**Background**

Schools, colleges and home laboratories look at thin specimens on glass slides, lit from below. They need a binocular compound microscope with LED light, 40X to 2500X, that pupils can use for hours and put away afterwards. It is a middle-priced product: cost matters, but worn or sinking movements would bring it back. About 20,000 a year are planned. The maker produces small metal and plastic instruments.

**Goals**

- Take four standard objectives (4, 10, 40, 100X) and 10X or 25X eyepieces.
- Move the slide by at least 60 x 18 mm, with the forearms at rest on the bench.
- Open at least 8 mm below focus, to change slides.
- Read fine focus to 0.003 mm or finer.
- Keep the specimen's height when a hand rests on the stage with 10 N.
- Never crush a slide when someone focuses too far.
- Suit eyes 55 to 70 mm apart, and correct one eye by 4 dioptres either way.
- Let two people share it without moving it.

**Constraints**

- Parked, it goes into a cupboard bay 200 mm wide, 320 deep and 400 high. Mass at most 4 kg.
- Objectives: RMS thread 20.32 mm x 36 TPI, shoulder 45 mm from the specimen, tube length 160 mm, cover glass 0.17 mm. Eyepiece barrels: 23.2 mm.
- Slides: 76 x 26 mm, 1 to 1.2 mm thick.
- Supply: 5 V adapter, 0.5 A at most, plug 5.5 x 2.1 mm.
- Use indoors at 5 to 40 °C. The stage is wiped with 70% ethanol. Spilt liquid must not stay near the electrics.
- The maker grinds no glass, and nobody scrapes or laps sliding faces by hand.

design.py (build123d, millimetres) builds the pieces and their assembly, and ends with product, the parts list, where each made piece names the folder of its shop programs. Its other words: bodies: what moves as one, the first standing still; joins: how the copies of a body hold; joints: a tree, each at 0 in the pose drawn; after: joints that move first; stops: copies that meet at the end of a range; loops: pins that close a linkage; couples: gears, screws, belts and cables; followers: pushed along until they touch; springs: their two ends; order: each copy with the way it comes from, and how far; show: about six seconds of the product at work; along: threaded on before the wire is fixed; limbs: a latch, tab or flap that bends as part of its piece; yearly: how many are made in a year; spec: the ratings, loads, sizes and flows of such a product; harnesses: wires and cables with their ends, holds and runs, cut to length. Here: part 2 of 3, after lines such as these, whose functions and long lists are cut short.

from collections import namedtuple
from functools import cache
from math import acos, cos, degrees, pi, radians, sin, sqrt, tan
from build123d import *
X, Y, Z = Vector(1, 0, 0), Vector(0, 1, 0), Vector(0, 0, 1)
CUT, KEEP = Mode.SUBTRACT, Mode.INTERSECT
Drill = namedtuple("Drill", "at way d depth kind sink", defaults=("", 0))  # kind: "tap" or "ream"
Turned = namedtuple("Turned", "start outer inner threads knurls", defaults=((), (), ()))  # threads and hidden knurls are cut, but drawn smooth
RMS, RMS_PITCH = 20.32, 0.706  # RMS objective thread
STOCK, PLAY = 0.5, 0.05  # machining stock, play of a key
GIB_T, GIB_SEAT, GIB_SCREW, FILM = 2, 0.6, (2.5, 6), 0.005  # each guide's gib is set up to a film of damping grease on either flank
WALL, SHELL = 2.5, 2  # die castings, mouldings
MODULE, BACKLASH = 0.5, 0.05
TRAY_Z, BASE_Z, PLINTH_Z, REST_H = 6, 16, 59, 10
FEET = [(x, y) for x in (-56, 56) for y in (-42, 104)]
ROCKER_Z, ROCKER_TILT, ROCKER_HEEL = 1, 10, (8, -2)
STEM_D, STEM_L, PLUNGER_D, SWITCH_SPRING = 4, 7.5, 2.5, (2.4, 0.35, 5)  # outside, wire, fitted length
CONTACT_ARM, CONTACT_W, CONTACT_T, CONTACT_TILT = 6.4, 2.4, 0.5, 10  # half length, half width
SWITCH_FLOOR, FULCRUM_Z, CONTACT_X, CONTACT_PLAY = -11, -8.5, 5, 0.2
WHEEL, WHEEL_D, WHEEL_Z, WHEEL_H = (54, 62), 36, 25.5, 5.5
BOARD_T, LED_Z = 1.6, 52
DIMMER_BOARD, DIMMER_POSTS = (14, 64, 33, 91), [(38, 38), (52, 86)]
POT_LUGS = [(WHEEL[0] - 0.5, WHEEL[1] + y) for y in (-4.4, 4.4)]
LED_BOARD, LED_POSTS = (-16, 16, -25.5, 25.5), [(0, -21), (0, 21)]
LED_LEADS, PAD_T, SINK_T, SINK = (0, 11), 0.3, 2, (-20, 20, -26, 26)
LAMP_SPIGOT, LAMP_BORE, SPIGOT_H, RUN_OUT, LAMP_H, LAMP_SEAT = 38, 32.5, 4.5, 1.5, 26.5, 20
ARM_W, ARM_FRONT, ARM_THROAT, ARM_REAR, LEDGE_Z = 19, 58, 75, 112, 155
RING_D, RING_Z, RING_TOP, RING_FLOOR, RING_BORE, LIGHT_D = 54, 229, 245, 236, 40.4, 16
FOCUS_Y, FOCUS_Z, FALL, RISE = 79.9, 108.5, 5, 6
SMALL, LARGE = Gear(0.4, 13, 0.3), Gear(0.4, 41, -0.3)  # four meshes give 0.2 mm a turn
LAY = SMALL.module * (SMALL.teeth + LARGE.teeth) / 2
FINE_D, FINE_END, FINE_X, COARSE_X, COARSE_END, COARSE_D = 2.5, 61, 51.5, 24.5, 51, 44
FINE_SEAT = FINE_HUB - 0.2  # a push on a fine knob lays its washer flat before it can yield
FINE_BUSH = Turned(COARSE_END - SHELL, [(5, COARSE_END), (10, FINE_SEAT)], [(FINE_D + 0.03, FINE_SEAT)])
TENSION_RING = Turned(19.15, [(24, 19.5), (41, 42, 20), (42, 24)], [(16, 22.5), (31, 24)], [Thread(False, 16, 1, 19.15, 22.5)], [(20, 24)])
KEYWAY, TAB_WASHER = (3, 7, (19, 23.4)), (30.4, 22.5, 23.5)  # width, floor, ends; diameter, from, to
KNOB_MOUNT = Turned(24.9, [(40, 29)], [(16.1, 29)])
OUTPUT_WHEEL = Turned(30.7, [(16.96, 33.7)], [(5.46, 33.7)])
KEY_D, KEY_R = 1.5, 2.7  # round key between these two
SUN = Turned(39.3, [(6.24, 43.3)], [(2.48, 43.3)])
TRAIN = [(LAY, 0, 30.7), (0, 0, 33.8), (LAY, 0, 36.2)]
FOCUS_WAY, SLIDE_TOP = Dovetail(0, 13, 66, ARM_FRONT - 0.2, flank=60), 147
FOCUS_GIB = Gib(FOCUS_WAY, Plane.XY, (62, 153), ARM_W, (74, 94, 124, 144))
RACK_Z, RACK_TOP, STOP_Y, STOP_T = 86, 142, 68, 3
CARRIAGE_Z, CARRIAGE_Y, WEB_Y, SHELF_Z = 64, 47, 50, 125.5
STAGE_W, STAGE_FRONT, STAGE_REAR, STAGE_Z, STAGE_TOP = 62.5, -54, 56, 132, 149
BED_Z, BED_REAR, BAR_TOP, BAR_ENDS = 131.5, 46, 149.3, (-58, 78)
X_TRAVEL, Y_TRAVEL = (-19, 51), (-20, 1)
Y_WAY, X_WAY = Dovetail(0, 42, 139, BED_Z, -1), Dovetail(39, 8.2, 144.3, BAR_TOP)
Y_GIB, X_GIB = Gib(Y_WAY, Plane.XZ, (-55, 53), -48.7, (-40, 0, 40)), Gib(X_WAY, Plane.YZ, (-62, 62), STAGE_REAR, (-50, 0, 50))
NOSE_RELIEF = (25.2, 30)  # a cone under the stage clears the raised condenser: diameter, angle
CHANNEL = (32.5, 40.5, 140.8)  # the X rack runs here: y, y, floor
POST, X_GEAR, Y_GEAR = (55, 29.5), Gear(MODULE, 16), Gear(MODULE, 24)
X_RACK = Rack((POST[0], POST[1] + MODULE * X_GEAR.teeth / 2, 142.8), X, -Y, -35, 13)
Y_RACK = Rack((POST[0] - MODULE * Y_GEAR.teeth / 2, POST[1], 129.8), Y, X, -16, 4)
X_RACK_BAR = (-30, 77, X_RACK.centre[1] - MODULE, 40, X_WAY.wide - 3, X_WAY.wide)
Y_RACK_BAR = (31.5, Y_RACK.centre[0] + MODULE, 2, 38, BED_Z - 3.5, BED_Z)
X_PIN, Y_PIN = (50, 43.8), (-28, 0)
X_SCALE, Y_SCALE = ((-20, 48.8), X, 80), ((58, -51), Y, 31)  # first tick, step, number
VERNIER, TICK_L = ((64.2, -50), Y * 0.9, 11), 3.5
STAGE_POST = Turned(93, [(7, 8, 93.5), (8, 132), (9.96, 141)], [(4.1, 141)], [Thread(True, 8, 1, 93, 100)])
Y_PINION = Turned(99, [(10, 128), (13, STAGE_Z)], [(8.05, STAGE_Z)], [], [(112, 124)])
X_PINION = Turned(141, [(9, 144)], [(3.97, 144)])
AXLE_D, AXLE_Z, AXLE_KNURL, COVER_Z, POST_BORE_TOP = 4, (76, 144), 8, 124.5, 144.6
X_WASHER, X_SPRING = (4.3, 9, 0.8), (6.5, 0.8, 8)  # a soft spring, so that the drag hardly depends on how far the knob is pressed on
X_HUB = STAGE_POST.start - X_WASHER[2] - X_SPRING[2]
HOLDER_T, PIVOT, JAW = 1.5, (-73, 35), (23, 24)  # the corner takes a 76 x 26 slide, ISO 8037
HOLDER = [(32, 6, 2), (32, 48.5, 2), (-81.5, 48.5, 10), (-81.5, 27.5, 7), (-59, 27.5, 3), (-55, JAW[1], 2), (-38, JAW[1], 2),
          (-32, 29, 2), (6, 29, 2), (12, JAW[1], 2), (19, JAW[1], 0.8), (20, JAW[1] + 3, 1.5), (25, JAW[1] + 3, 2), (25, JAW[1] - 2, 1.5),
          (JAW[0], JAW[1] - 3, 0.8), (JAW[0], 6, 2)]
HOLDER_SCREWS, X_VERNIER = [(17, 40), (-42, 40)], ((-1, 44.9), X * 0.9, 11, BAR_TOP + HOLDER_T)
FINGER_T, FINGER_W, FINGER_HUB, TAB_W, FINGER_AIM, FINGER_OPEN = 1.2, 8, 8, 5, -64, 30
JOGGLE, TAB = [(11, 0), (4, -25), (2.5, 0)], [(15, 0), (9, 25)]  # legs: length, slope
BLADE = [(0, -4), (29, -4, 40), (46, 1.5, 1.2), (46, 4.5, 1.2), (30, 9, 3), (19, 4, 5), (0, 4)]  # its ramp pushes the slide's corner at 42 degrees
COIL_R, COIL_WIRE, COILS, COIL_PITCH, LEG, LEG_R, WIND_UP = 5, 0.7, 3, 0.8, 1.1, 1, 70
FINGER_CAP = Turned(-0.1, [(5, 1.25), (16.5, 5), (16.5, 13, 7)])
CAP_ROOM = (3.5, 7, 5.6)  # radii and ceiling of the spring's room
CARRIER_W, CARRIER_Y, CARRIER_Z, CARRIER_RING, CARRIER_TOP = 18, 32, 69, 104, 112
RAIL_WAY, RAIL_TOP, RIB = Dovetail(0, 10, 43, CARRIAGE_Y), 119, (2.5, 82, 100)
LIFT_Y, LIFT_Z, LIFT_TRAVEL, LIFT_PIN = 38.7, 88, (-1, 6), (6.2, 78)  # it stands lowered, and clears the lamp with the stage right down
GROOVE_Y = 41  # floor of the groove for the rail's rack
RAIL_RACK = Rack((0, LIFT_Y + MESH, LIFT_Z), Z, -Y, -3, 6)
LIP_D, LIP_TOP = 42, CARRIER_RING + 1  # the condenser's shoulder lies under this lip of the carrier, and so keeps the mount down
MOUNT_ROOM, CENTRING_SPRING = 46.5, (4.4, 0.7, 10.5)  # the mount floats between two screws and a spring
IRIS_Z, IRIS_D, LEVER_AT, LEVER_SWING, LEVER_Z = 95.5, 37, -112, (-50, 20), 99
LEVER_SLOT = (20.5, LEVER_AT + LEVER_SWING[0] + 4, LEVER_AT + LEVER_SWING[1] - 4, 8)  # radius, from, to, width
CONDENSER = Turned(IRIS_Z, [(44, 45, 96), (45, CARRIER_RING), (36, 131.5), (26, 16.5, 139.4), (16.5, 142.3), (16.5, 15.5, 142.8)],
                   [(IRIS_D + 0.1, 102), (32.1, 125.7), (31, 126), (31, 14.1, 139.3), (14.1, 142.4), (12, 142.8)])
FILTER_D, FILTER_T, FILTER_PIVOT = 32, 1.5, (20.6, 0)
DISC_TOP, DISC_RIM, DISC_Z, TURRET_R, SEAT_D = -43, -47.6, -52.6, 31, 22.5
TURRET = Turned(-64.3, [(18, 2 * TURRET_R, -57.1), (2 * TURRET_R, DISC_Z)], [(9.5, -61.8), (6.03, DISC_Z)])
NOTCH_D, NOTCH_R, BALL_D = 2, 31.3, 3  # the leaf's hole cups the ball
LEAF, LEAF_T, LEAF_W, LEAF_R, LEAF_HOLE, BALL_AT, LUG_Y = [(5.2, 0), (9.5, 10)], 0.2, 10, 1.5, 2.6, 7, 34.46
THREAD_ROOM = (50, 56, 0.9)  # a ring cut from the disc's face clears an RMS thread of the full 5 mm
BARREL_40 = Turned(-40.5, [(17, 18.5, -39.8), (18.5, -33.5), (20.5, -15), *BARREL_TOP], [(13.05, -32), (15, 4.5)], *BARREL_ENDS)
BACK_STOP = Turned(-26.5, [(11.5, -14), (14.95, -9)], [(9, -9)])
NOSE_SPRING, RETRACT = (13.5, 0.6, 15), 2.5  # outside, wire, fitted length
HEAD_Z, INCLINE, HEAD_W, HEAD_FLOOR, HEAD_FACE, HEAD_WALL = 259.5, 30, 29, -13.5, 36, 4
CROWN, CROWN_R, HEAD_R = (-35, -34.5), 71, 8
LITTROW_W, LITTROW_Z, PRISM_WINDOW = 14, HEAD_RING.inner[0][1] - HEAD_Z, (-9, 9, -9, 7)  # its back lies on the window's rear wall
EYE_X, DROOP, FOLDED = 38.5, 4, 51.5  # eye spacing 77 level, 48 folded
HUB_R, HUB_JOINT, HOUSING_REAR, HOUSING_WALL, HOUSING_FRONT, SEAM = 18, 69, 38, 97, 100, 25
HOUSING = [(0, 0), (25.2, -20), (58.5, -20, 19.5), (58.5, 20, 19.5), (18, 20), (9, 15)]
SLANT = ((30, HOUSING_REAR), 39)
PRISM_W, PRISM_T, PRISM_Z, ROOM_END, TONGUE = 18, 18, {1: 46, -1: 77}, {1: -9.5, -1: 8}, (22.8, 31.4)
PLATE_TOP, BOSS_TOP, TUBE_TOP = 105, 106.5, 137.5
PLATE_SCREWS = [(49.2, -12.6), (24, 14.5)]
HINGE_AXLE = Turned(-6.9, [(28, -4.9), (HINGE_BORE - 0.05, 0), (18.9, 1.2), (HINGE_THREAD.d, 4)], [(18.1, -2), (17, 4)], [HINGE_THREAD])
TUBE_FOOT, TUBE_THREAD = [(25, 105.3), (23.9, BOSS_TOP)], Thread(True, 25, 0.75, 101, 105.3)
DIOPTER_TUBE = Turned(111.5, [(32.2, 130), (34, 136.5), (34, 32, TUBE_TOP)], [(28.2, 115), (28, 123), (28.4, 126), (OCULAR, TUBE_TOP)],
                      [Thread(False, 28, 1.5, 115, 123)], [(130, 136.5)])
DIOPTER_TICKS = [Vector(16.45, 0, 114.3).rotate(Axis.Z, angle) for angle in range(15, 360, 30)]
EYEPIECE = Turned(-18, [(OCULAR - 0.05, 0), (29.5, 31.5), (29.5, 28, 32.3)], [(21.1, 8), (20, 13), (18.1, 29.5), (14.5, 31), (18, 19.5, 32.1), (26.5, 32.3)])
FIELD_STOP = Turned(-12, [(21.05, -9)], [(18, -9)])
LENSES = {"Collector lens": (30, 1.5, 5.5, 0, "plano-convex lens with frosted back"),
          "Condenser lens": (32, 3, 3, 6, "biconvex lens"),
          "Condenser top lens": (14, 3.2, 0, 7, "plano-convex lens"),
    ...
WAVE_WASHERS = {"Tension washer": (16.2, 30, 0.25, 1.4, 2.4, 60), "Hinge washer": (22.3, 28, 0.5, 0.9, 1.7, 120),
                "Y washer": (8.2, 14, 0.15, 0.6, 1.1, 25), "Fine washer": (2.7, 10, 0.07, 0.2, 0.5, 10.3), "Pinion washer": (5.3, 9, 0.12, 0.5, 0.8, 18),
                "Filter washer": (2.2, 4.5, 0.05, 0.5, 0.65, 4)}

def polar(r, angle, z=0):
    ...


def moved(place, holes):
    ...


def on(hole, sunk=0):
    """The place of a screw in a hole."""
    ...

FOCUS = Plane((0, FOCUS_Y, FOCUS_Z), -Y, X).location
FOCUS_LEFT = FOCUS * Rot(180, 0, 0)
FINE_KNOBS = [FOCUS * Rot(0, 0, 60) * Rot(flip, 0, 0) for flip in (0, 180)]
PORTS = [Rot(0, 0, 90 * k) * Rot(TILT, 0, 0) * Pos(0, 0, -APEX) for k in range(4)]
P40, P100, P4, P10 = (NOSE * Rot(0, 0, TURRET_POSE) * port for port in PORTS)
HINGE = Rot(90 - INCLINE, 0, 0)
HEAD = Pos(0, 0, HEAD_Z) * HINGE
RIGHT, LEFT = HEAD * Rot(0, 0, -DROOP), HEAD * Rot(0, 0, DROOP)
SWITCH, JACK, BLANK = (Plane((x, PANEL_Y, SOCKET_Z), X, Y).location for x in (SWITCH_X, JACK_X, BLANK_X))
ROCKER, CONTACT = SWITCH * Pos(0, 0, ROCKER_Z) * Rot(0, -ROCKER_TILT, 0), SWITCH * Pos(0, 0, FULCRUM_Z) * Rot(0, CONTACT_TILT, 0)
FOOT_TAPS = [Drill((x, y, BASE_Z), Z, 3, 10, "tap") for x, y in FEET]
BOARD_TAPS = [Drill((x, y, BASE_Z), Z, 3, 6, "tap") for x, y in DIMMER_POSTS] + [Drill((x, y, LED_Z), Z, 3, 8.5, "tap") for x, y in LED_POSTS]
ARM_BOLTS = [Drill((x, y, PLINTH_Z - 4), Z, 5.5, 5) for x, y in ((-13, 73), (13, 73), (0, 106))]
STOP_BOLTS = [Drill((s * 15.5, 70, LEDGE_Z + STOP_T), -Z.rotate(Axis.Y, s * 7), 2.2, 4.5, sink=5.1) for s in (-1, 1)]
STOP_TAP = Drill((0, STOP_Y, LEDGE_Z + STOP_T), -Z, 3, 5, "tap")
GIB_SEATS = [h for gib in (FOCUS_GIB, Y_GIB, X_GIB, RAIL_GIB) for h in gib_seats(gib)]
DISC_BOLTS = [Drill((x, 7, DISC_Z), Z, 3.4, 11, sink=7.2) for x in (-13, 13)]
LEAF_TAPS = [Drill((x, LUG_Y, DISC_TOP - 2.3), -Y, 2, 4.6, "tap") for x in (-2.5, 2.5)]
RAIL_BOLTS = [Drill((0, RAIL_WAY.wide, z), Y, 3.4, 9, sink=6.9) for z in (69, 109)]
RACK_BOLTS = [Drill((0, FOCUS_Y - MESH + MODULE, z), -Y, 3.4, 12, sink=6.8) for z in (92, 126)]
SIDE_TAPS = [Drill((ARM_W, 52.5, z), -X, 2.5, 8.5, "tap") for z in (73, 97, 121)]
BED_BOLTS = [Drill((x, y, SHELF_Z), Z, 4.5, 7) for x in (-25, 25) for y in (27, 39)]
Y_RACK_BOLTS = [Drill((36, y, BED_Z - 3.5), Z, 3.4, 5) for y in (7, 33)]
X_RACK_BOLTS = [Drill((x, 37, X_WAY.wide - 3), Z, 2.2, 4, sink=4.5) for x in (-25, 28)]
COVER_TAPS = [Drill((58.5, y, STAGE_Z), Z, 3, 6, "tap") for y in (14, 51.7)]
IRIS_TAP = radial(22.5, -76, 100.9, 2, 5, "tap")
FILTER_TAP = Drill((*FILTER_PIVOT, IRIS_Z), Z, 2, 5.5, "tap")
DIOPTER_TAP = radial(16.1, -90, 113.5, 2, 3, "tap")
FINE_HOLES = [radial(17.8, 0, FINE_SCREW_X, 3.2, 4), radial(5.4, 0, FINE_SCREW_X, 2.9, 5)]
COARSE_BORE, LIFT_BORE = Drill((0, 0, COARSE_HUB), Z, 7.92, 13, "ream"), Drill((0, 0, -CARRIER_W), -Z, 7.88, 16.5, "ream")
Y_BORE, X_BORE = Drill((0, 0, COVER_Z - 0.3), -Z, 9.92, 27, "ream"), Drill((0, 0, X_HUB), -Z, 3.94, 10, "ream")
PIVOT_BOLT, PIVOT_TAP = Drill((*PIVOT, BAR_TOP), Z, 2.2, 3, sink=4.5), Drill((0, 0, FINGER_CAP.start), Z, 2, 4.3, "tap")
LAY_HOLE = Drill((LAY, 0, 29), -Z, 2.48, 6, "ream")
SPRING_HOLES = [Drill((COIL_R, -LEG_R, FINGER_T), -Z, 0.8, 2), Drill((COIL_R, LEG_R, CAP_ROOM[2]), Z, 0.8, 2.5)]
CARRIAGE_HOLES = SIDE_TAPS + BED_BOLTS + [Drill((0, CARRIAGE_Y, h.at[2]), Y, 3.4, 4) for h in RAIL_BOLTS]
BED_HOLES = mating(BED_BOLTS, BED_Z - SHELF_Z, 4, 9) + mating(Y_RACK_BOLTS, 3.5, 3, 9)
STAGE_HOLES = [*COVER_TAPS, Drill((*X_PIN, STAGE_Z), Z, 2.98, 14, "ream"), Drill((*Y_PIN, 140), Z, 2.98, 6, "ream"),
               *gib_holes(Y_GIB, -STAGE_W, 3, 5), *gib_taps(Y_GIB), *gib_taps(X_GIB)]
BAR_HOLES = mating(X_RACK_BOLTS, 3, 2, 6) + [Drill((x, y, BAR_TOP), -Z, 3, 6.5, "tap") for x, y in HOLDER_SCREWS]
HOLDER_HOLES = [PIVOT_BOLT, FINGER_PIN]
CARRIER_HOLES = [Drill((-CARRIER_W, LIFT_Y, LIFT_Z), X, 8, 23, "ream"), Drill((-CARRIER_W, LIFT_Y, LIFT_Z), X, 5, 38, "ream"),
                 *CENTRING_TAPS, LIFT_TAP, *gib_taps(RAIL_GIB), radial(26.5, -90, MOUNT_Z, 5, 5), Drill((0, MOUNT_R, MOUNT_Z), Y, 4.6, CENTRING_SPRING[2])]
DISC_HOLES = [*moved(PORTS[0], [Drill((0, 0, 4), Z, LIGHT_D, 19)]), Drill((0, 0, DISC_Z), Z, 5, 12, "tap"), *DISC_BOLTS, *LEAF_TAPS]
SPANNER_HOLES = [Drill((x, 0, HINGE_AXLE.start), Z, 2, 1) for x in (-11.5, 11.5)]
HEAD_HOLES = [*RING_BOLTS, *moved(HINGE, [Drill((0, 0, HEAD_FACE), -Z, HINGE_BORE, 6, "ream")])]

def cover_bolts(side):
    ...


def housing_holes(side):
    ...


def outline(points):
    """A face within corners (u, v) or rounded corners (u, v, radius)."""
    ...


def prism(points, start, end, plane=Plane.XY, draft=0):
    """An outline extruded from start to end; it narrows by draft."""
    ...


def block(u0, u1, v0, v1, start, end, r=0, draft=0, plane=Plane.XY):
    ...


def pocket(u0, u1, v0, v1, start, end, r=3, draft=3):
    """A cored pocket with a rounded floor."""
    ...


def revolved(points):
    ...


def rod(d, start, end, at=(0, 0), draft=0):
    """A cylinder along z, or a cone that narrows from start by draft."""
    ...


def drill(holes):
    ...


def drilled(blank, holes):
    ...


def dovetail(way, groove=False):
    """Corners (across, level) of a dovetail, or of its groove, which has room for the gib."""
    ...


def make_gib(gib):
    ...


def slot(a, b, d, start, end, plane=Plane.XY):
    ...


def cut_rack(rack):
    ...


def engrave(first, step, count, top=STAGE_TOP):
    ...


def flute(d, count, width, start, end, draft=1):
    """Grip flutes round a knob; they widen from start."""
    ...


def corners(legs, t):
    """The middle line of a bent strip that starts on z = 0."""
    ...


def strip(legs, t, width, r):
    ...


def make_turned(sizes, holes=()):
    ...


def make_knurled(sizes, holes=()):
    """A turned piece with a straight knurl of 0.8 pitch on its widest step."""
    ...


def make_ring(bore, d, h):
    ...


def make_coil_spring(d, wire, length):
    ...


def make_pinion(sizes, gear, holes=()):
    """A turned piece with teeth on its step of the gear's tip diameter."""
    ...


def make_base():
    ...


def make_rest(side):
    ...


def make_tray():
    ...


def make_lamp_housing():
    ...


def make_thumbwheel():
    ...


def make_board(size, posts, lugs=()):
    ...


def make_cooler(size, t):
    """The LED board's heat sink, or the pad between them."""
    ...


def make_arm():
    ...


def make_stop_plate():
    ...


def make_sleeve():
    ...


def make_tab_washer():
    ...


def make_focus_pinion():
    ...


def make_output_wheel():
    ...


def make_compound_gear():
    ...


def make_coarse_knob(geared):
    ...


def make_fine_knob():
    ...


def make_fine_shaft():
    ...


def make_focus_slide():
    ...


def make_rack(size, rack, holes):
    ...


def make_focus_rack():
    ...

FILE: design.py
def carriage_casting():
    parting = CARRIAGE_Y - STOCK
    with BuildPart() as part:
        add(block(CARRIAGE_Z + 0.3, BED_Z + 0.9, -ARM_W, ARM_W, parting, ARM_FRONT - 0.5, 1, 1.5, Plane.ZX))
        add(block(50, 140, STOCK - FOCUS_WAY.half - 0.3, FOCUS_WAY.half - STOCK + 0.3, ARM_FRONT, WEB_Y + STOCK, 0, 3, Plane.ZX), mode=CUT)
        add(block(SHELF_Z - 0.9, BED_Z + 0.9, -30.5, 30.5, parting, 21, 1, 1, Plane.ZX))
        add(block(SHELF_Z + 3, 140, -16, 16, 20, parting - 3, 1, 2, Plane.ZX), mode=CUT)
    return part.part


def make_carriage():
    with BuildPart() as part:
        add(carriage_casting())
        add([block(-40, 40, 0, 60, BED_Z, 140), block(-40, 40, 0, CARRIAGE_Y, 50, SHELF_Z)], mode=CUT)
        add(block(-FOCUS_WAY.half, FOCUS_WAY.half + 0.1, WEB_Y, 60, 50, 140), mode=CUT)
        drill(CARRIAGE_HOLES)
    return part.part


# Stage

def bed_casting():
    top = Y_WAY.wide + STOCK
    with BuildPart() as part:
        add(block(-Y_WAY.half - STOCK, Y_WAY.half + STOCK, STAGE_FRONT, BED_REAR, BED_Z, top, 0.6, 1.5))
        for x, end, draft in ((34, 126.5, 2), (STAGE_W + 0.5, STAGE_TOP, 1.2)):  # the vernier's arm and post
            add(prism([(x, -53, 1.5), (70.5, -53, 5), (70.5, -37, 5), (x, -37, 1.5)], BED_Z, end, draft=draft))
        add([rod(40, top, BED_Z - 1, draft=3), pocket(36, 62, -50.5, -39.5, 126.5, BED_Z - 2.2, 2)], mode=CUT)
        add([pocket(*size, top, BED_Z + 3, 3, 4) for size in ((-36.5, 36.5, -50, -25), (-18, 18, 24, 42), (23, 32, -21, 20), (-35, -23, -23, 20))], mode=CUT)
    return part.part


def make_bed():
    with BuildPart() as part:
        add(bed_casting())
        add(block(-50, 50, -60, 60, BED_Z, 145).cut(prism(dovetail(Y_WAY), -60, 60, Plane.XZ)), mode=CUT)
        add(slot(*[(Y_PIN[0], Y_PIN[1] + t + e) for t, e in zip(Y_TRAVEL, (0.5, -0.5))], 4, 130, 140), mode=CUT)
        engrave(*VERNIER)
        drill(BED_HOLES)
    return part.part


def stage_openings():
    """The condenser's slot and the cross guide, as cast."""
    top = STAGE_TOP + STOCK
    return [block(-18, 18, -37, 29, top, STAGE_Z, 17.9, 2), block(-70, 70, CHANNEL[0] + 0.1, 45.4, top, X_WAY.wide + STOCK, draft=3)]


def stage_casting():
    top = STAGE_TOP + STOCK
    with BuildPart() as rooms:
        add([pocket(-38.5, 38.5, STAGE_FRONT + 3, 28, STAGE_Z, STAGE_TOP - 3, 2), pocket(-58, 58, 49, STAGE_REAR - 2.5, STAGE_Z, 142, 2)])
        add([pocket(*xs, front, rear, STAGE_Z, z, 2) for xs in ((-59.5, -45.8), (44.5, 59.5)) for front, rear, z in ((-48, 28, STAGE_TOP - 3), (31, 53, 138.5))])
        add([rod(5, STAGE_Z, top, (Y_GIB.wall + 2.5, y), -1.5) for y in Y_GIB.screws], mode=CUT)
        add([rod(d, STAGE_Z, top, at[:2], -2) for d, at in ((15.5, POST), (7, X_PIN), *[(5.6, h.at) for h in COVER_TAPS])], mode=CUT)
        add([block(-21.5, 21.5, -40.5, 32, STAGE_TOP, 141, 21, 3), rod(8, 140, top, Y_PIN, -3)], mode=CUT)
    with BuildPart() as part:
        add(prism([(-STAGE_W, STAGE_FRONT, 10), (STAGE_W, STAGE_FRONT, 10), (STAGE_W, STAGE_REAR, 2), (-STAGE_W, STAGE_REAR, 2)], top, STAGE_Z, draft=1))
        add(block(-39.8, 39.8, -70, 70, STAGE_Z, Y_WAY.wide - STOCK, draft=3), mode=CUT)
        add([rooms.part, rod(9, STAGE_Z, POST_BORE_TOP - 2, POST, 3)], mode=CUT)
        add(stage_openings(), mode=CUT)
    return part.part


def make_stage():
    with BuildPart() as part:
        add(stage_casting())
        split(bisect_by=Plane.XY.offset(STAGE_TOP), keep=Keep.BOTTOM)
        add(prism(dovetail(Y_WAY, True), -60, 60, Plane.XZ), mode=CUT)
        add(prism(dovetail(X_WAY, True), -70, 70, Plane.YZ), mode=CUT)
        add([block(-70, 70, *CHANNEL, STAGE_TOP), rod(10, STAGE_Z, POST_BORE_TOP, POST)], mode=CUT)
        add(rod(NOSE_RELIEF[0], Y_WAY.wide, STAGE_TOP, (0, -Y_TRAVEL[0]), NOSE_RELIEF[1]), mode=CUT)
        engrave(*X_SCALE)
        engrave(*Y_SCALE)
        drill(STAGE_HOLES)
    return part.part


def make_cross_slide():
    with BuildPart() as part:
        add(prism(dovetail(X_WAY), *BAR_ENDS, Plane.YZ))
        add(slot(*[(X_PIN[0] - t - e, X_PIN[1]) for t, e in zip(X_TRAVEL, (0.5, -0.5))], 4, X_WAY.wide, X_WAY.wide + 2.2), mode=CUT)
        drill(BAR_HOLES)
    return part.part


def make_control_cover():
    with BuildPart() as part:
        add(block(50.3, 63.6, 9, STAGE_REAR, STAGE_Z, COVER_Z, 1.5, 1))
        add(block(45, 62, 10.6, STAGE_REAR - 1.6, STAGE_Z, COVER_Z + 1.6, 0.8, 1), mode=CUT)
        add([rod(7.6, STAGE_Z, COVER_Z + 1, h.at[:2], -1) for h in COVER_TAPS])
        add([rod(3.6, STAGE_Z, COVER_Z, h.at[:2], 1) for h in COVER_TAPS], mode=CUT)
        add(block(40, POST[0] + 5.8, POST[1] - 5.8, POST[1] + 5.8, STAGE_Z, COVER_Z, 5.5, 1), mode=CUT)
    return part.part


def y_knob_moulding():
    with BuildPart() as part:
        add(revolved([(12.5, 82.5), (12.3, 101, 0.8), (6.7, 101), (6.45, COVER_Z - 0.3), (4.5, COVER_Z - 0.3), (4.8, Y_PINION.start), (10, Y_PINION.start), (10.2, 82.5)]))
        flute(25, 18, 1.8, 82.5, 101, 0.6)
    return part.part


def make_y_knob():
    return drilled(y_knob_moulding(), [Y_BORE])


def x_knob_moulding():
    with BuildPart() as part:
        add(revolved([(11, 66), (10.8, 81, 0.8), (4.7, 81), (4.5, X_HUB), (1.6, X_HUB), (1.8, AXLE_Z[0]), (4.2, AXLE_Z[0]), (4.3, 79), (8.5, 79), (8.7, 66)]))
        flute(22, 18, 1.6, 66, 81, 0.7)
    return part.part


def make_x_knob():
    return drilled(x_knob_moulding(), [X_BORE])


def make_holder():
    with BuildPart() as part:
        add(prism(HOLDER, BAR_TOP, BAR_TOP + HOLDER_T))
        add([rod(3.3, BAR_TOP, 152, at) for at in HOLDER_SCREWS], mode=CUT)
        engrave(*X_VERNIER)
        drill(HOLDER_HOLES)
    return part.part


def finger_notch(rim):
    """Corners of the stop pin's notch."""
    return [tuple(polar(r, 180 + a) + polar(s, 270 + a))[:2] for a, s, r in ((0, -1, rim), (0, -1, 5), (FINGER_OPEN, 1, 5), (FINGER_OPEN, 1, rim))]


def finger_hub():
    with BuildSketch() as hub:
        Circle(FINGER_HUB)
        Circle(2.55, mode=CUT)
        add(outline(finger_notch(FINGER_HUB + 2)), mode=CUT)
    return hub.face()


def make_finger():
    end = corners(JOGGLE, FINGER_T)[-1]
    with BuildPart() as part:
        extrude(finger_hub(), FINGER_T)
        add(strip(JOGGLE, FINGER_T, FINGER_W, FINGER_T))
        add(strip(TAB, FINGER_T, TAB_W, FINGER_T), rotation=(0, 0, -90))
        add(prism(BLADE, -FINGER_T / 2, FINGER_T / 2).moved(Pos(end.X, 0, end.Y)))
        add(rod(5.1, 0, FINGER_T), mode=CUT)
        drill(SPRING_HOLES[:1])
    return part.part


def make_finger_cap():
    with BuildPart() as part:
        add(make_turned(FINGER_CAP, [PIVOT_TAP, SPRING_HOLES[1]]))
        add(make_ring(2 * CAP_ROOM[0], 2 * CAP_ROOM[1], CAP_ROOM[2]), mode=CUT)
    return part.part


def make_finger_spring():
    low = FINGER_T + LEG_R
    high = low + COILS * COIL_PITCH
    with BuildPart() as part:
        for s, z in ((-1, low), (1, high)):
            with BuildLine() as leg:
                bend = TangentArc((COIL_R, 0, z), (COIL_R, s * LEG_R, z + s * LEG_R), tangent=Y * s)
                Line(bend @ 1, bend @ 1 + Z * s * LEG)
            with BuildSketch(Plane(bend @ 0, z_dir=Y)):
                Circle(COIL_WIRE / 2 - 0.01)
            sweep(path=leg.wire())
        add(make_coil_spring(2 * COIL_R + COIL_WIRE, COIL_WIRE, high - low + COIL_WIRE).moved(Pos(0, 0, low - COIL_WIRE / 2)))
    return part.part


# Condenser

def make_rail():
    with BuildPart() as part:
        add(prism(dovetail(RAIL_WAY), CARRIAGE_Z + 0.5, RAIL_TOP))
        add(block(-RIB[0], RIB[0], RAIL_RACK.centre[1] - MODULE, RAIL_WAY.wide, *RIB[1:]))
        cut_rack(RAIL_RACK)
        add(slot(*[(LIFT_PIN[1] + t + e, LIFT_PIN[0]) for t, e in zip(LIFT_TRAVEL, (0.5, -0.5))], 4, RAIL_WAY.wide, RAIL_WAY.wide + 2.2, Plane.ZX), mode=CUT)
        drill(RAIL_BOLTS)
    return part.part


def carrier_casting():
    w, back = CARRIER_W + 0.9, CARRIAGE_Y + 0.7
    with BuildPart() as part:
        add([block(-w, w, CARRIER_Y, back, CARRIER_RING, end, 1, 1) for end in (CARRIER_Z, CARRIER_TOP)])
        add([rod(53, CARRIER_RING, CARRIER_TOP, draft=1.5), block(-15, 15, 15, 35, CARRIER_RING, CARRIER_TOP, draft=1.5)])
        with PolarLocations(0, 2, -150, 240):
            add(block(22, 34, -4.5, 4.5, CARRIER_RING, CARRIER_TOP, 1, 1.5))
        add([rod(LIP_D, CARRIER_RING, CARRIER_TOP, draft=-3), rod(MOUNT_ROOM - 1.5, LIP_TOP + STOCK, CARRIER_TOP, draft=-3)], mode=CUT)
        add([pocket(x - 4.5, x + 4.5, 26, 41, CARRIER_TOP, CARRIER_RING + 3) for x in (-8, 8)], mode=CUT)
        add(pocket(-14.5, 14.5, 33.8, 40.1, CARRIER_Z, CARRIER_RING - 2, 2, 1.5), mode=CUT)
        add([block(-7.5, 7.5, RAIL_WAY.wide + 1, 60, CARRIER_RING, end, draft=-1) for end in (CARRIER_Z, CARRIER_TOP)], mode=CUT)
    return part.part


def make_carrier():
    with BuildPart() as part:
        add(carrier_casting())
        add(block(-30, 30, CARRIER_Y - 0.5, 60, 60, 120).cut(block(-CARRIER_W, CARRIER_W, 0, CARRIAGE_Y - 0.2, 60, 120)), mode=CUT)
        add([prism(dovetail(RAIL_WAY, True), 60, 120), block(-3, 3, GROOVE_Y, 45, 60, 120)], mode=CUT)
        add(slot((LIFT_Z, -6), (LIFT_Z, 0), 6, GROOVE_Y, 45, Plane.ZX), mode=CUT)
        add(rod(MOUNT_ROOM, LIP_TOP, 120), mode=CUT)
        drill(CARRIER_HOLES)
    return part.part


def lift_knob_moulding():
    with BuildPart() as part:
        add(revolved([(11, -42), (10.8, -32, 0.8), (6.2, -32), (6, -CARRIER_W), (3.7, -CARRIER_W), (3.5, -34), (0, -36), (0, -38.5),
                      (5.5, -36), (6, -34), (8.5, -34), (8.7, -42)]))
        flute(22, 18, 1.6, -42, -32)
    return part.part


def make_lift_knob():
    return drilled(lift_knob_moulding(), [LIFT_BORE])


def make_condenser():
    with BuildPart() as part:
        add(make_turned(CONDENSER, [IRIS_TAP, FILTER_TAP]))
        with BuildSketch(Plane.XY.offset(IRIS_Z)):  # the iris lever's slot
            SlotArc(Edge.make_circle(LEVER_SLOT[0], Plane.XY, *LEVER_SLOT[1:3]), LEVER_SLOT[3])
        extrude(amount=LEVER_Z + 1.5 - IRIS_Z, mode=CUT)
    return part.part


def make_filter_holder():
    with BuildPart() as part:
        add([rod(FILTER_D + 3.4, 0, -2.8, draft=1), block(15, 27, -3.5, 3.5, 0, -2.8, 3, 1)])
        add([block(15, 25, -2.5, 2.5, 0, -2.8, 0.5, 1), block(22.5, 25, -2.5, 2.5, 0, 2, 0.5, 1)], rotation=(0, 0, -65))  # tab and stop
        add([rod(FILTER_D + 0.3, 0, -1.7), rod(FILTER_D - 3, 0, -3), rod(2.2, 0, -3, FILTER_PIVOT)], mode=CUT)
    return part.part


# Nosepiece

def disc_casting():
    low = DISC_Z - STOCK
    with BuildPart() as room:
        add(revolved([(5.5, low), (26.5, low), (26.2, DISC_RIM - 1), (20, DISC_TOP - WALL), (5.9, DISC_TOP - WALL)]))
        add([rod(19.5, low, DISC_TOP, (0, 16), -3), *[rod(7.6, low, DISC_TOP, h.at[:2], -1.5) for h in DISC_BOLTS]], mode=CUT)
    with BuildPart() as part:
        add(revolved([(0, low), (29.3, low), (29.5, DISC_RIM), (21, DISC_TOP), (0, DISC_TOP)]))
        add(block(-5.5, 5.5, 18, LUG_Y + STOCK, DISC_RIM, DISC_TOP, draft=2))
        add([room.part, rod(12, low, DISC_TOP, (0, 15.7), 2), rod(3.8, low, DISC_TOP, draft=2)], mode=CUT)
        add([rod(3, low, DISC_TOP, h.at[:2], 2) for h in DISC_BOLTS], mode=CUT)
    return part.part


def make_disc():
    with BuildPart() as part:
        add(disc_casting())
        add(block(-40, 40, -40, LUG_Y, DISC_Z, 0), mode=KEEP)
        add(make_ring(*THREAD_ROOM).moved(Pos(0, 0, DISC_Z)), mode=CUT)
        drill(DISC_HOLES)
    return part.part


def make_turret():
    with BuildPart() as part:
        add(make_turned(TURRET))
        with Locations(*PORTS):
            add([rod(RMS, 0, 16), rod(SEAT_D, -5, 0)], mode=CUT)
        with PolarLocations(NOTCH_R, len(PORTS)):
            add(rod(NOTCH_D, TURRET.start, DISC_Z), mode=CUT)
    return part.part


def make_leaf():
    with BuildPart() as part:
        add(strip(LEAF, LEAF_T, LEAF_W, LEAF_R))
        add([rod(2.2, -1, 1, (DISC_TOP - h.at[2], h.at[0])) for h in LEAF_TAPS], mode=CUT)
        add(rod(LEAF_HOLE, -1, 1, (BALL_AT, 0)).moved(Pos(LEAF[0][0], 0, LEAF_T / 2) * Rot(0, -LEAF[1][1], 0)), mode=CUT)
    return part.part


# Head

def side_view(up, along):
    """(y, z) of a point given across and along the hinge."""
    return tuple((HINGE * Pos(0, up, along)).position)[1:]


def crown():
    return rod(2 * CROWN_R, -60, 60, CROWN).moved(Plane.YZ.location)


def head_room():
    inside, floor = HEAD_FACE - HEAD_WALL, HEAD_FLOOR + HEAD_WALL
    with BuildPart() as part:
        add(prism([side_view(40, inside), side_view(-25, inside), (-35.5, floor), (21, floor), (54, 40)], -30, 30, Plane.YZ))
        add(block(3 - HEAD_W, HEAD_W - 3, -60, 60, 30, -40, draft=1.5).moved(Rot(-INCLINE - 2, 0, 0)), mode=KEEP)
        fillet([part.edges().sort_by_distance((s * HEAD_W, HEAD_W, 0))[0] for s in (-1, 1)], HEAD_R - 3)
    return part.part


def head_casting():
    face, floor = HEAD_FACE + STOCK, HEAD_FLOOR - STOCK
    with BuildPart() as part:
        add(prism([side_view(30, face), side_view(-27, face), (-37, floor), (HEAD_W, floor), (HEAD_W, 45)], -30, 30, Plane.YZ))
        add(block(-HEAD_W - 0.3, HEAD_W + 0.3, -60, 60, 30, -40, draft=1).moved(Rot(-INCLINE - 2, 0, 0)), mode=KEEP)
        fillet([part.edges().sort_by_distance((s * HEAD_W, HEAD_W, 0))[0] for s in (-1, 1)], HEAD_R)
        add(crown(), mode=KEEP)
        add(head_room(), mode=CUT)
    return part.part


def make_head():
    with BuildPart() as part:
        add(head_casting())
        split(bisect_by=Plane.XY.offset(HEAD_FLOOR))
        split(bisect_by=Plane(HINGE).offset(HEAD_FACE), keep=Keep.BOTTOM)
        add(block(*PRISM_WINDOW, HEAD_FLOOR, HEAD_FLOOR + HEAD_WALL, 2), mode=CUT)
        drill(HEAD_HOLES)
    return part.part


def make_head_cover():
    with BuildPart() as part:
        with BuildSketch(Plane((0, CROWN[0] + CROWN_R, CROWN[1]))):
            with BuildLine():
                Polyline((-19, SHELL), (0.8 - HEAD_W, SHELL), (-HEAD_W, 0), (HEAD_W, 0), (HEAD_W - 0.8, SHELL), (19, SHELL))
                ThreePointArc((19, SHELL), (0, SHELL + 1.8), (-19, SHELL))
            make_face()
        revolve(axis=Axis((0, *CROWN), X), revolution_arc=90)
        add(prism([side_view(40, HEAD_FACE), side_view(0, HEAD_FACE), (20, -2.5), (HEAD_W + 1.2, -2.5), (HEAD_W - 1, 50)], -30, 30, Plane.YZ), mode=KEEP)
        add(prism([(-31, -70), (31, -70), *[(s * (HEAD_W + 0.3), HEAD_W + 1.5, HEAD_R + 1) for s in (1, -1)]], -3, 50, draft=1), mode=KEEP)
    return part.part


def handed(part, side):
    return part if side > 0 else part.mirror(Plane.YZ)


def inboard(gap=0):
    """The hinge's side of the seam between a housing and its cover."""
    return block(-40, SEAM + gap, -50, 50, HOUSING_FRONT, 10, draft=1)

def prism_room(side):
    """Two ribs, on the wall and on the floor, are left to be milled as the prism's seats."""
    z, end, (below, ledge) = PRISM_Z[side], ROOM_END[side], (1.4, 29) if side > 0 else (0.1, 22)
    with BuildPart() as part:
        add(block(-13, 13, 44, 95.6, 22, 32, 1.5, -2, Plane.YZ))
        add(block(-PRISM_W / 2 - 0.1, 11.5, z - below, z + PRISM_T, end, 23, 0, -1, Plane.YZ))
        add([block(-16, 1.2 - PRISM_W / 2, z + 6, z + 12, end, 30, 0, 1, Plane.YZ), block(-3.5, 3.5, z - 4, z + 1.2, end, ledge, 0, 1, Plane.YZ)], mode=CUT)
    return part.part


def hub_bore():
    return rod(28.6, HUB_JOINT + HEAD_WALL, HOUSING_FRONT + 1, draft=-1.5)


def housing_casting(side):
    """The right housing has the rear half of the hub, the left one the front half."""
    front = HOUSING_FRONT + STOCK
    with BuildPart() as part:
        add(prism(HOUSING, front, HOUSING_REAR, draft=1))
        add(block(0, 70, -30, 30, 20, HOUSING_WALL).cut(inboard()), mode=CUT)
        add(block(*TONGUE, -17.85, 17.85, HOUSING_WALL, 41.5, draft=1))  # tongue under the cover
        if side > 0:
            add(rod(2 * HUB_R + 0.8, HUB_JOINT + STOCK, front, draft=-1), mode=CUT)
            add(rod(2 * HUB_R, HUB_JOINT + STOCK, HEAD_FACE - STOCK, draft=1))
            add(rod(LIGHT_D, HEAD_FACE - STOCK, 43, draft=3), mode=CUT)
        else:
            add(rod(2 * HUB_R + 0.8, HUB_JOINT + STOCK, HOUSING_REAR, draft=-1), mode=CUT)
            add(rod(2 * HUB_R, front, HUB_JOINT - STOCK, draft=1))
            add(hub_bore(), mode=CUT)
        add(prism_room(side), mode=CUT)
    return handed(part.part, side)


def make_housing(side):
    with BuildPart() as part:
        add(housing_casting(side))
        add(block(-70, 70, -30, 30, HEAD_FACE, HOUSING_FRONT), mode=KEEP)
        add(rod(2 * HUB_R + 0.6, HUB_JOINT, HUB_JOINT + side), mode=CUT)
        add(block(side * ROOM_END[side], side * EYE_X, -PRISM_W / 2, PRISM_W / 2, PRISM_Z[side], PRISM_Z[side] + PRISM_T - 1), mode=CUT)
        drill(housing_holes(side))
    return part.part


def cover_form(inset):
    (x, z), slope = SLANT
    with BuildPart() as part:
        add(prism([(10, inset - 20), (58.5 - inset, inset - 20, 19.5 - inset), (58.5 - inset, 20 - inset, 19.5 - inset), (10, 20 - inset)],
                  HOUSING_FRONT, z + inset, draft=1))
        split(bisect_by=Plane(Pos(x, 0, z) * Rot(0, -slope, 0)).offset(inset))
    return part.part


def cover_moulding(side):
    with BuildPart() as part:
        add(cover_form(0))
        add([cover_form(SHELL), inboard(0.3)], mode=CUT)
        split(bisect_by=Plane.XY.offset(HOUSING_WALL - 0.2), keep=Keep.BOTTOM)
    return handed(part.part, side)


def make_housing_cover(side):
    return drilled(cover_moulding(side), cover_bolts(side))


def plate_casting(side):
    with BuildPart() as part:
        add(prism(HOUSING, HOUSING_FRONT, PLATE_TOP, draft=3))
        add(rod(35, PLATE_TOP, BOSS_TOP, (EYE_X, 0), 10))
        add([rod(39, HOUSING_FRONT, BOSS_TOP, draft=-3), rod(23, HOUSING_FRONT, BOSS_TOP, (EYE_X, 0), -3)], mode=CUT)
        for at in PLATE_SCREWS:  # the plate shifts 0.3 each way, to collimate the two eyes
            add([rod(3.1, HOUSING_FRONT, BOSS_TOP, at, -2), rod(5.1, HOUSING_FRONT + 2.5, BOSS_TOP, at, -3)], mode=CUT)
        add(rod(1.5, PLATE_TOP, PLATE_TOP - 0.3, (17, 15), 10), mode=CUT)  # index of the eye spacing scale
    return handed(part.part, side)


def plate_tap(side):
    return Drill((side * EYE_X, 0, BOSS_TOP), -Z, TUBE_THREAD.d, 8.5, "tap")


def make_tube_plate(side):
    return drilled(plate_casting(side), [plate_tap(side)])


def make_diopter_tube():
    with BuildPart() as part:
        add(make_knurled(DIOPTER_TUBE, [DIOPTER_TAP]))
        add([rod(1, DIOPTER_TUBE.start, at.Z, (at.X, at.Y)) for at in DIOPTER_TICKS], mode=CUT)
    return part.part


def make_scale_disc():
    with BuildPart() as part:
        add(revolved([(0, 6), (18.7, 6, 0.8), (18.9, 0.3), (17, 0.3), (16.9, 0), (14.95, 0), (14.87, -3), (13.3, -3), (13.1, 4), (0, 4)]))
        for spacing in range(48, 76, 3):
            angle = 41 - degrees(acos(spacing / 2 / EYE_X)) * 2
            with Locations(Rot(0, 0, angle), Rot(0, 0, 180 - angle)):
                add(block(13.5, 17.5, -0.25, 0.25, 5.8, 6), mode=CUT)
    return part.part


# Bought parts

def make_lens(d, rim, top, bottom, kind, top_d=0, bottom_d=0):
    with BuildPart() as part:
        with BuildSketch(Plane.XZ):
            with BuildLine():
                for z, bulge, across in ((0, -bottom, bottom_d or d), (rim, top, top_d or d)):
                    TangentArc((0, z + bulge), (across / 2, z), tangent=(1, 0)) if bulge else Line((0, z), (across / 2, z))
                    if across < d:
                        Line((across / 2, z), (d / 2, z))
                Line((d / 2, 0), (d / 2, rim))
                Line((0, -bottom), (0, rim + top))
            make_face()
        revolve(axis=Axis.Z)
    return part.part


def make_side_prism(side):
    """A rhomboid; the right one has the splitter's half cube and a block that evens the two paths cemented on."""
    h, z = PRISM_T / 2, PRISM_Z[side]
    top = z + PRISM_T
    path_block = [(EYE_X + h, top + PRISM_T), (EYE_X - h, top + PRISM_T), (EYE_X - h, top)] * (side > 0)
    return handed(prism([(-h, z), (EYE_X - h, z), (EYE_X + h, top), *path_block, (-side * h, top)], -PRISM_W / 2, PRISM_W / 2, Plane.XZ), side)


def make_inclining_prism():
    """The beam is reflected at the slope and at the back, and leaves square to the slope."""
    h = LITTROW_W / 2
    return prism([(-h, LITTROW_Z), (h, LITTROW_Z), (h, LITTROW_Z + LITTROW_W / tan(radians(INCLINE)))], -h, h, Plane.YZ)


@cache
def make_screw(standard, d, length):
    head = {"ISO4762": {2.5: (4.5, 2.5), 4: (7, 4), 5: (8.5, 5)}, "ISO7045": {2: (4, 1.6), 3: (5.6, 2.4)}}.get(standard, {}).get(d)
    top = head[1] if head else 0
    with BuildPart() as part:
        add(revolved([(0, 0), (d / 2, 0), (d / 2, 0.12 * d - length), (0.38 * d, -length), (0, -length)]))
        if head:
            add(revolved([(0, 0), (head[0] / 2, 0), (head[0] / 2, top, top / (2 if standard == "ISO7045" else 10)), (0, top)]))
        if standard == "ISO10642":
            add(rod(2.24 * d, 0, -0.62 * d, draft=45))
        with BuildSketch(Plane.XY.offset(top)):
            RegularPolygon(0.29 * d, 6)  # pan heads have a cross recess
        extrude(amount=-0.45 * d, mode=CUT)
    return part.part


def make_thumbscrew(d, length, head, high):
    with BuildPart() as part:
        add(make_turned(Turned(-length, [(0.76 * d, d, 0.12 * d - length), (d, 0), (head, high - 0.6), (head, head - 1.2, high)])))
        flute(head, 16, 0.8, 0, high, 0)
    return part.part


def make_nut(d, across, high):
    with BuildPart() as part:
        with BuildSketch():
            RegularPolygon(across / 2, 6, major_radius=False)
            Circle(d / 2, mode=CUT)
        extrude(amount=high)
    return part.part


@cache
def make_wave_washer(name):
    bore, d, t, high, *_ = WAVE_WASHERS[name]
    wave = lambda r: Edge.make_spline([polar(r, a, (high - t) / 2 * (1 + cos(radians(3 * a)))) for a in range(0, 360, 10)], periodic=True)
    with BuildPart() as part:
        extrude(Face.make_surface_from_curves(wave(bore / 2), wave(d / 2)), amount=t, dir=Z)
    return part.part


def make_switch():
    ledge = ROCKER_Z + Vector(ROCKER_HEEL).rotate(Axis.Z, -ROCKER_TILT).Y
    opened = FULCRUM_Z - polar(CONTACT_ARM, CONTACT_TILT).Y
    closed = FULCRUM_Z + Vector(CONTACT_ARM, CONTACT_T).rotate(Axis.Z, CONTACT_TILT).Y
    end, side = CONTACT_ARM + CONTACT_PLAY, CONTACT_W + CONTACT_PLAY
    with BuildPart() as part:
        add([block(-10.5, 10.5, -7.5, 7.5, 0, 2, 1), block(-9.45, 9.45, -6.35, 6.35, -12.5, 0)])
        add([prism([(s * 9.4, -1.4), (s * 10.15, -2.9), (s * 9.4, -8)], -2.8, 2.8, Plane.XZ) for s in (-1, 1)])  # snap wedges
        add([block(x - 0.4, x + 0.4, -2.4, 2.4, -20, -12.5) for x in (0, 7)])
        add([block(-8.45, 8.45, -5.65, 5.65, ledge, 2), rod(1.3, -6.1, 6.1, (0, ROCKER_Z)).moved(Plane.XZ.location)], mode=CUT)
        add(block(-end, end, -side, side, SWITCH_FLOOR, ledge), mode=CUT)
        add(block(CONTACT_X, end, -side, side, SWITCH_FLOOR, opened))  # the open blade rests on this step
        # The middle terminal's edge and the outer terminal's contact are drawn as one with the housing
        add(prism([(-0.4, SWITCH_FLOOR), (0.4, SWITCH_FLOOR), (0.4, FULCRUM_Z - 0.4), (0, FULCRUM_Z), (-0.4, FULCRUM_Z - 0.4)], -side, side, Plane.XZ))
        add(block(CONTACT_X, end, -side, side, closed, closed + 0.8))
    return part.part


def make_rocker():
    with BuildPart() as part:
        add(prism([(0, 1.3), (7.8, 2.7), ROCKER_HEEL, (-ROCKER_HEEL[0], ROCKER_HEEL[1]), (-7.8, 2.7)], -5.5, 5.5, Plane.XZ))
        add([rod(1.2, -6.05, 6.05).moved(Plane.XZ.location), rod(STEM_D, -STEM_L, 0)])
        add(rod(PLUNGER_D + 0.1, -STEM_L, 0), mode=CUT)
    return part.part


def make_switch_plunger():
    square = (ROCKER_Z - FULCRUM_Z) * cos(radians(CONTACT_TILT)) - CONTACT_T - PLUNGER_D / 2
    nose = -square / cos(radians(ROCKER_TILT + CONTACT_TILT))  # its round nose lies on the blade
    with BuildPart() as part:
        add(rod(PLUNGER_D, nose, -SWITCH_SPRING[2]))
        with Locations((0, 0, nose)):
            Sphere(PLUNGER_D / 2)
    return part.part


def make_contact_blade():
    return block(-CONTACT_ARM, CONTACT_ARM, -CONTACT_W, CONTACT_W, 0, CONTACT_T)


def make_potentiometer():
    with BuildPart() as part:
        add(block(-6, 6, -4.9, 4.9, 0, 6.8, 0.8))  # without its three pins and two lugs
        add(rod(6.1, 2, 7), mode=CUT)
    return part.part


def make_potentiometer_shaft():
    with BuildPart() as part:
        add(rod(6, 2, 17))
        add(block(-4, 4, 1.5, 4, WHEEL_Z - BASE_Z, 17), mode=CUT)
    return part.part


def make_iris():
    with BuildPart() as part:
        add(make_turned(Turned(0, [(IRIS_D, 2.9), (IRIS_D - 5, 4.1), (IRIS_D, 6)], [(26, 5), (18, 5.3), (26, 6)])))
    return part.part


def make_iris_lever():
    with BuildPart() as part:
        add(make_ring(IRIS_D - 4.9, IRIS_D - 1, 1))
        add(strip([(12, 0), (13, -30)], 1, 3, 1).moved(Pos(17, 0)))
    return part.part


def screws(holes, standard, d, length, sunk=0, place=Location()):
    return [place * on(hole, sunk) * make_screw(standard, d, length) for hole in holes]


if __name__ == "__main__":
    lens = {name: make_lens(*sizes) for name, sizes in LENSES.items()}
    gear, barrel, back_stop = make_compound_gear(), make_knurled(BARREL_40), make_turned(BACK_STOP)
    eyepiece, field_stop, axle = make_turned(EYEPIECE), make_turned(FIELD_STOP), make_turned(HINGE_AXLE, SPANNER_HOLES)
    foot = make_turned(Turned(-TRAY_Z, [(10, 12, 0)], [(6.8, -2.2), (3.3, 0)]))
    spring = make_coil_spring(*NOSE_SPRING)
    hinge_washer, holder_screw = make_wave_washer("Hinge washer"), make_thumbscrew(3, 6, 7.5, 6)
    axles, sprung = [HEAD * Pos(0, 0, HEAD_FACE), HEAD * Pos(0, 0, HUB_JOINT) * Rot(180, 0, 0)], [P40, P100]
    cover_holes = moved(RIGHT, cover_bolts(1)) + moved(LEFT, cover_bolts(-1))
    plate_screws = [place * Pos(side * x, y, HOUSING_FRONT + 2.5) for side, place in ((1, RIGHT), (-1, LEFT)) for x, y in PLATE_SCREWS]
    assembly = Compound(children=[
        Location() * make_base(),  # Base-1
        Location() * make_rest(1),  # Right rest-1
        Location() * make_rest(-1),  # Left rest-1
        Location() * make_tray(),  # Tray-1
        *[Pos(x, y, TRAY_Z) * foot for x, y in FEET],  # Foot
        *screws(FOOT_TAPS, "ISO7045", 3, 20, TRAY_Z - BASE_Z - 2.2),  # Foot screw
        SWITCH * make_switch(),  # Switch-1
        ROCKER * make_rocker(),  # Rocker-1
        ROCKER * Pos(0, 0, -SWITCH_SPRING[2]) * make_coil_spring(*SWITCH_SPRING),  # Switch spring-1
        ROCKER * make_switch_plunger(),  # Switch plunger-1
        CONTACT * make_contact_blade(),  # Contact blade-1
        JACK * make_turned(Turned(-13, [(6.5, -8), (8, 0), (10, 2)], [(0, -8), (5.6, 2)])),  # Power socket-1
        JACK * Pos(0, 0, -SHELL - 3.96) * make_nut(8, 13, 4),  # Socket nut-1
        BLANK * make_turned(Turned(-9, [(8.9, 10.6, -3.8), (10.6, 9.9, -1.6), (9.9, 0), (13, 1.5)], [(7.8, 0), (0, 1.5)])),  # Hole plug-1
        Pos(0, 0, BASE_Z - BOARD_T) * make_board(DIMMER_BOARD, DIMMER_POSTS, POT_LUGS),  # Dimmer board-1
        Pos(*WHEEL, BASE_Z) * make_potentiometer(),  # Potentiometer-1
        Pos(*WHEEL, BASE_Z) * make_potentiometer_shaft(),  # Potentiometer shaft-1
        Pos(*WHEEL, WHEEL_Z) * make_thumbwheel(),  # Thumbwheel-1
        Pos(0, 0, LED_Z - BOARD_T) * make_board(LED_BOARD, LED_POSTS),  # LED board-1
        Pos(0, 0, LED_Z - BOARD_T - PAD_T) * make_cooler(LED_BOARD, PAD_T),  # Thermal pad-1
        Pos(0, 0, LED_Z - BOARD_T - PAD_T - SINK_T) * make_cooler(SINK, SINK_T),  # Heat sink-1
        *screws(BOARD_TAPS[:2], "ISO7045", 3, 6, -BOARD_T),  # Board screw
        *screws(BOARD_TAPS[2:], "ISO7045", 3, 10, -BOARD_T - PAD_T - SINK_T),  # Heat sink screw
        Pos(0, 0, PLINTH_Z) * make_lamp_housing(),  # Lamp housing-1
        Pos(0, 0, PLINTH_Z + LAMP_SEAT) * lens["Collector lens"],  # Collector lens-1

        Location() * make_arm(),  # Arm-1
        *screws(ARM_BOLTS, "ISO4762", 5, 12),  # Arm screw
        Location() * make_gib(FOCUS_GIB),  # Focus gib-1
        *screws(GIB_SEATS, "ISO4026", *GIB_SCREW, GIB_SEAT - GIB_SCREW[1]),  # Gib screw
        Location() * make_stop_plate(),  # Stop plate-1
        *screws(STOP_BOLTS, "ISO10642", 2, 8, 0.3),  # Stop plate screw
        Pos(0, STOP_Y, RACK_TOP + RISE + 16) * make_thumbscrew(3, 16, 5.5, 6),  # Stop screw-1
        on(STOP_TAP) * make_nut(3, 5.5, 2.4),  # Stop nut-1
        FOCUS * make_sleeve(),  # Focus sleeve-1
        FOCUS * make_knurled(TENSION_RING),  # Tension ring-1
        FOCUS * make_tab_washer(),  # Tab washer-1
        FOCUS * Pos(0, 0, TAB_WASHER[2]) * make_wave_washer("Tension washer"),  # Tension washer-1
        FOCUS * make_turned(KNOB_MOUNT, [LAY_HOLE]),  # Knob mount-1
        FOCUS * Pos(LAY, 0, 25) * rod(FINE_D, 0, 20),  # Lay pin-1
        FOCUS * make_focus_pinion(),  # Focus pinion-1
        FOCUS * Pos(KEY_R, 0, OUTPUT_WHEEL.start) * rod(KEY_D, 0, 3),  # Key pin-1
        FOCUS * make_output_wheel(),  # Output wheel-1
        *[FOCUS * Pos(at) * gear for at in TRAIN],  # Compound gear
        FOCUS * make_pinion(SUN, SMALL),  # Fine pinion-1
        FINE_KNOBS[0] * make_fine_shaft(),  # Fine shaft-1
        FOCUS * make_coarse_knob(True),  # Right coarse knob-1
        FOCUS_LEFT * make_coarse_knob(False),  # Left coarse knob-1
        *[place * make_turned(FINE_BUSH) for place in (FOCUS, FOCUS_LEFT)],  # Fine bush
        *[place * Pos(0, 0, FINE_SEAT) * make_wave_washer("Fine washer") for place in FINE_KNOBS],  # Fine washer
        *[place * make_fine_knob() for place in FINE_KNOBS],  # Fine knob
        *[place * on(FINE_HOLES[1], 0.4) * make_turned(Turned(-3, [(3, 0)], [(2, 0)])) for place in FINE_KNOBS],  # Fine knob insert
        *[place * on(FINE_HOLES[1], 0.4) * make_screw("ISO4026", 2, 4) for place in FINE_KNOBS],  # Fine knob screw
        Location() * make_focus_slide(),  # Focus slide-1
        Location() * make_focus_rack(),  # Focus rack-1
        *screws(RACK_BOLTS + RAIL_BOLTS, "ISO10642", 3, 16, 0.05),  # Slide screw
        Location() * make_carriage(),  # Carriage-1
        *screws(SIDE_TAPS, "ISO4026", 2.5, 5, 1),  # Carriage set screw
        Location() * make_rail(),  # Condenser rail-1

        Location() * make_bed(),  # Stage bed-1
        *screws(BED_BOLTS, "ISO4762", 4, 12),  # Bed screw
        Location() * make_rack(Y_RACK_BAR, Y_RACK, Y_RACK_BOLTS),  # Y rack-1
        *screws(Y_RACK_BOLTS, "ISO7045", 3, 10),  # Y rack screw
        Location() * make_stage(),  # Stage plate-1
        Location() * make_gib(Y_GIB),  # Y gib-1
        Location() * make_gib(X_GIB),  # X gib-1
        *[Pos(x, y, STAGE_Z) * rod(3, 0, 14) for x, y in (X_PIN, Y_PIN)],  # Stop pin
        Location() * make_cross_slide(),  # Cross slide-1
        Location() * make_rack(X_RACK_BAR, X_RACK, X_RACK_BOLTS),  # X rack-1
        *screws(X_RACK_BOLTS, "ISO10642", 2, 6),  # X rack screw
        Pos(*POST) * make_turned(STAGE_POST),  # Control post-1
        Pos(*POST) * make_pinion(Y_PINION, Y_GEAR),  # Y pinion-1
        Pos(*POST) * make_y_knob(),  # Y knob-1
        Pos(*POST, Y_PINION.start - 0.6) * make_wave_washer("Y washer"),  # Y washer-1
        Pos(*POST, Y_PINION.start - 4.6) * make_nut(8, 13, 4),  # Post nut-1
        Pos(*POST) * make_pinion(X_PINION, X_GEAR),  # X pinion-1
        Pos(*POST) * rod(AXLE_D, *AXLE_Z),  # X axle-1
        Pos(*POST, STAGE_POST.start - X_WASHER[2]) * make_ring(*X_WASHER),  # X washer-1
        Pos(*POST, X_HUB) * make_coil_spring(*X_SPRING),  # X spring-1
        Pos(*POST) * make_x_knob(),  # X knob-1
        Location() * make_control_cover(),  # Control cover-1
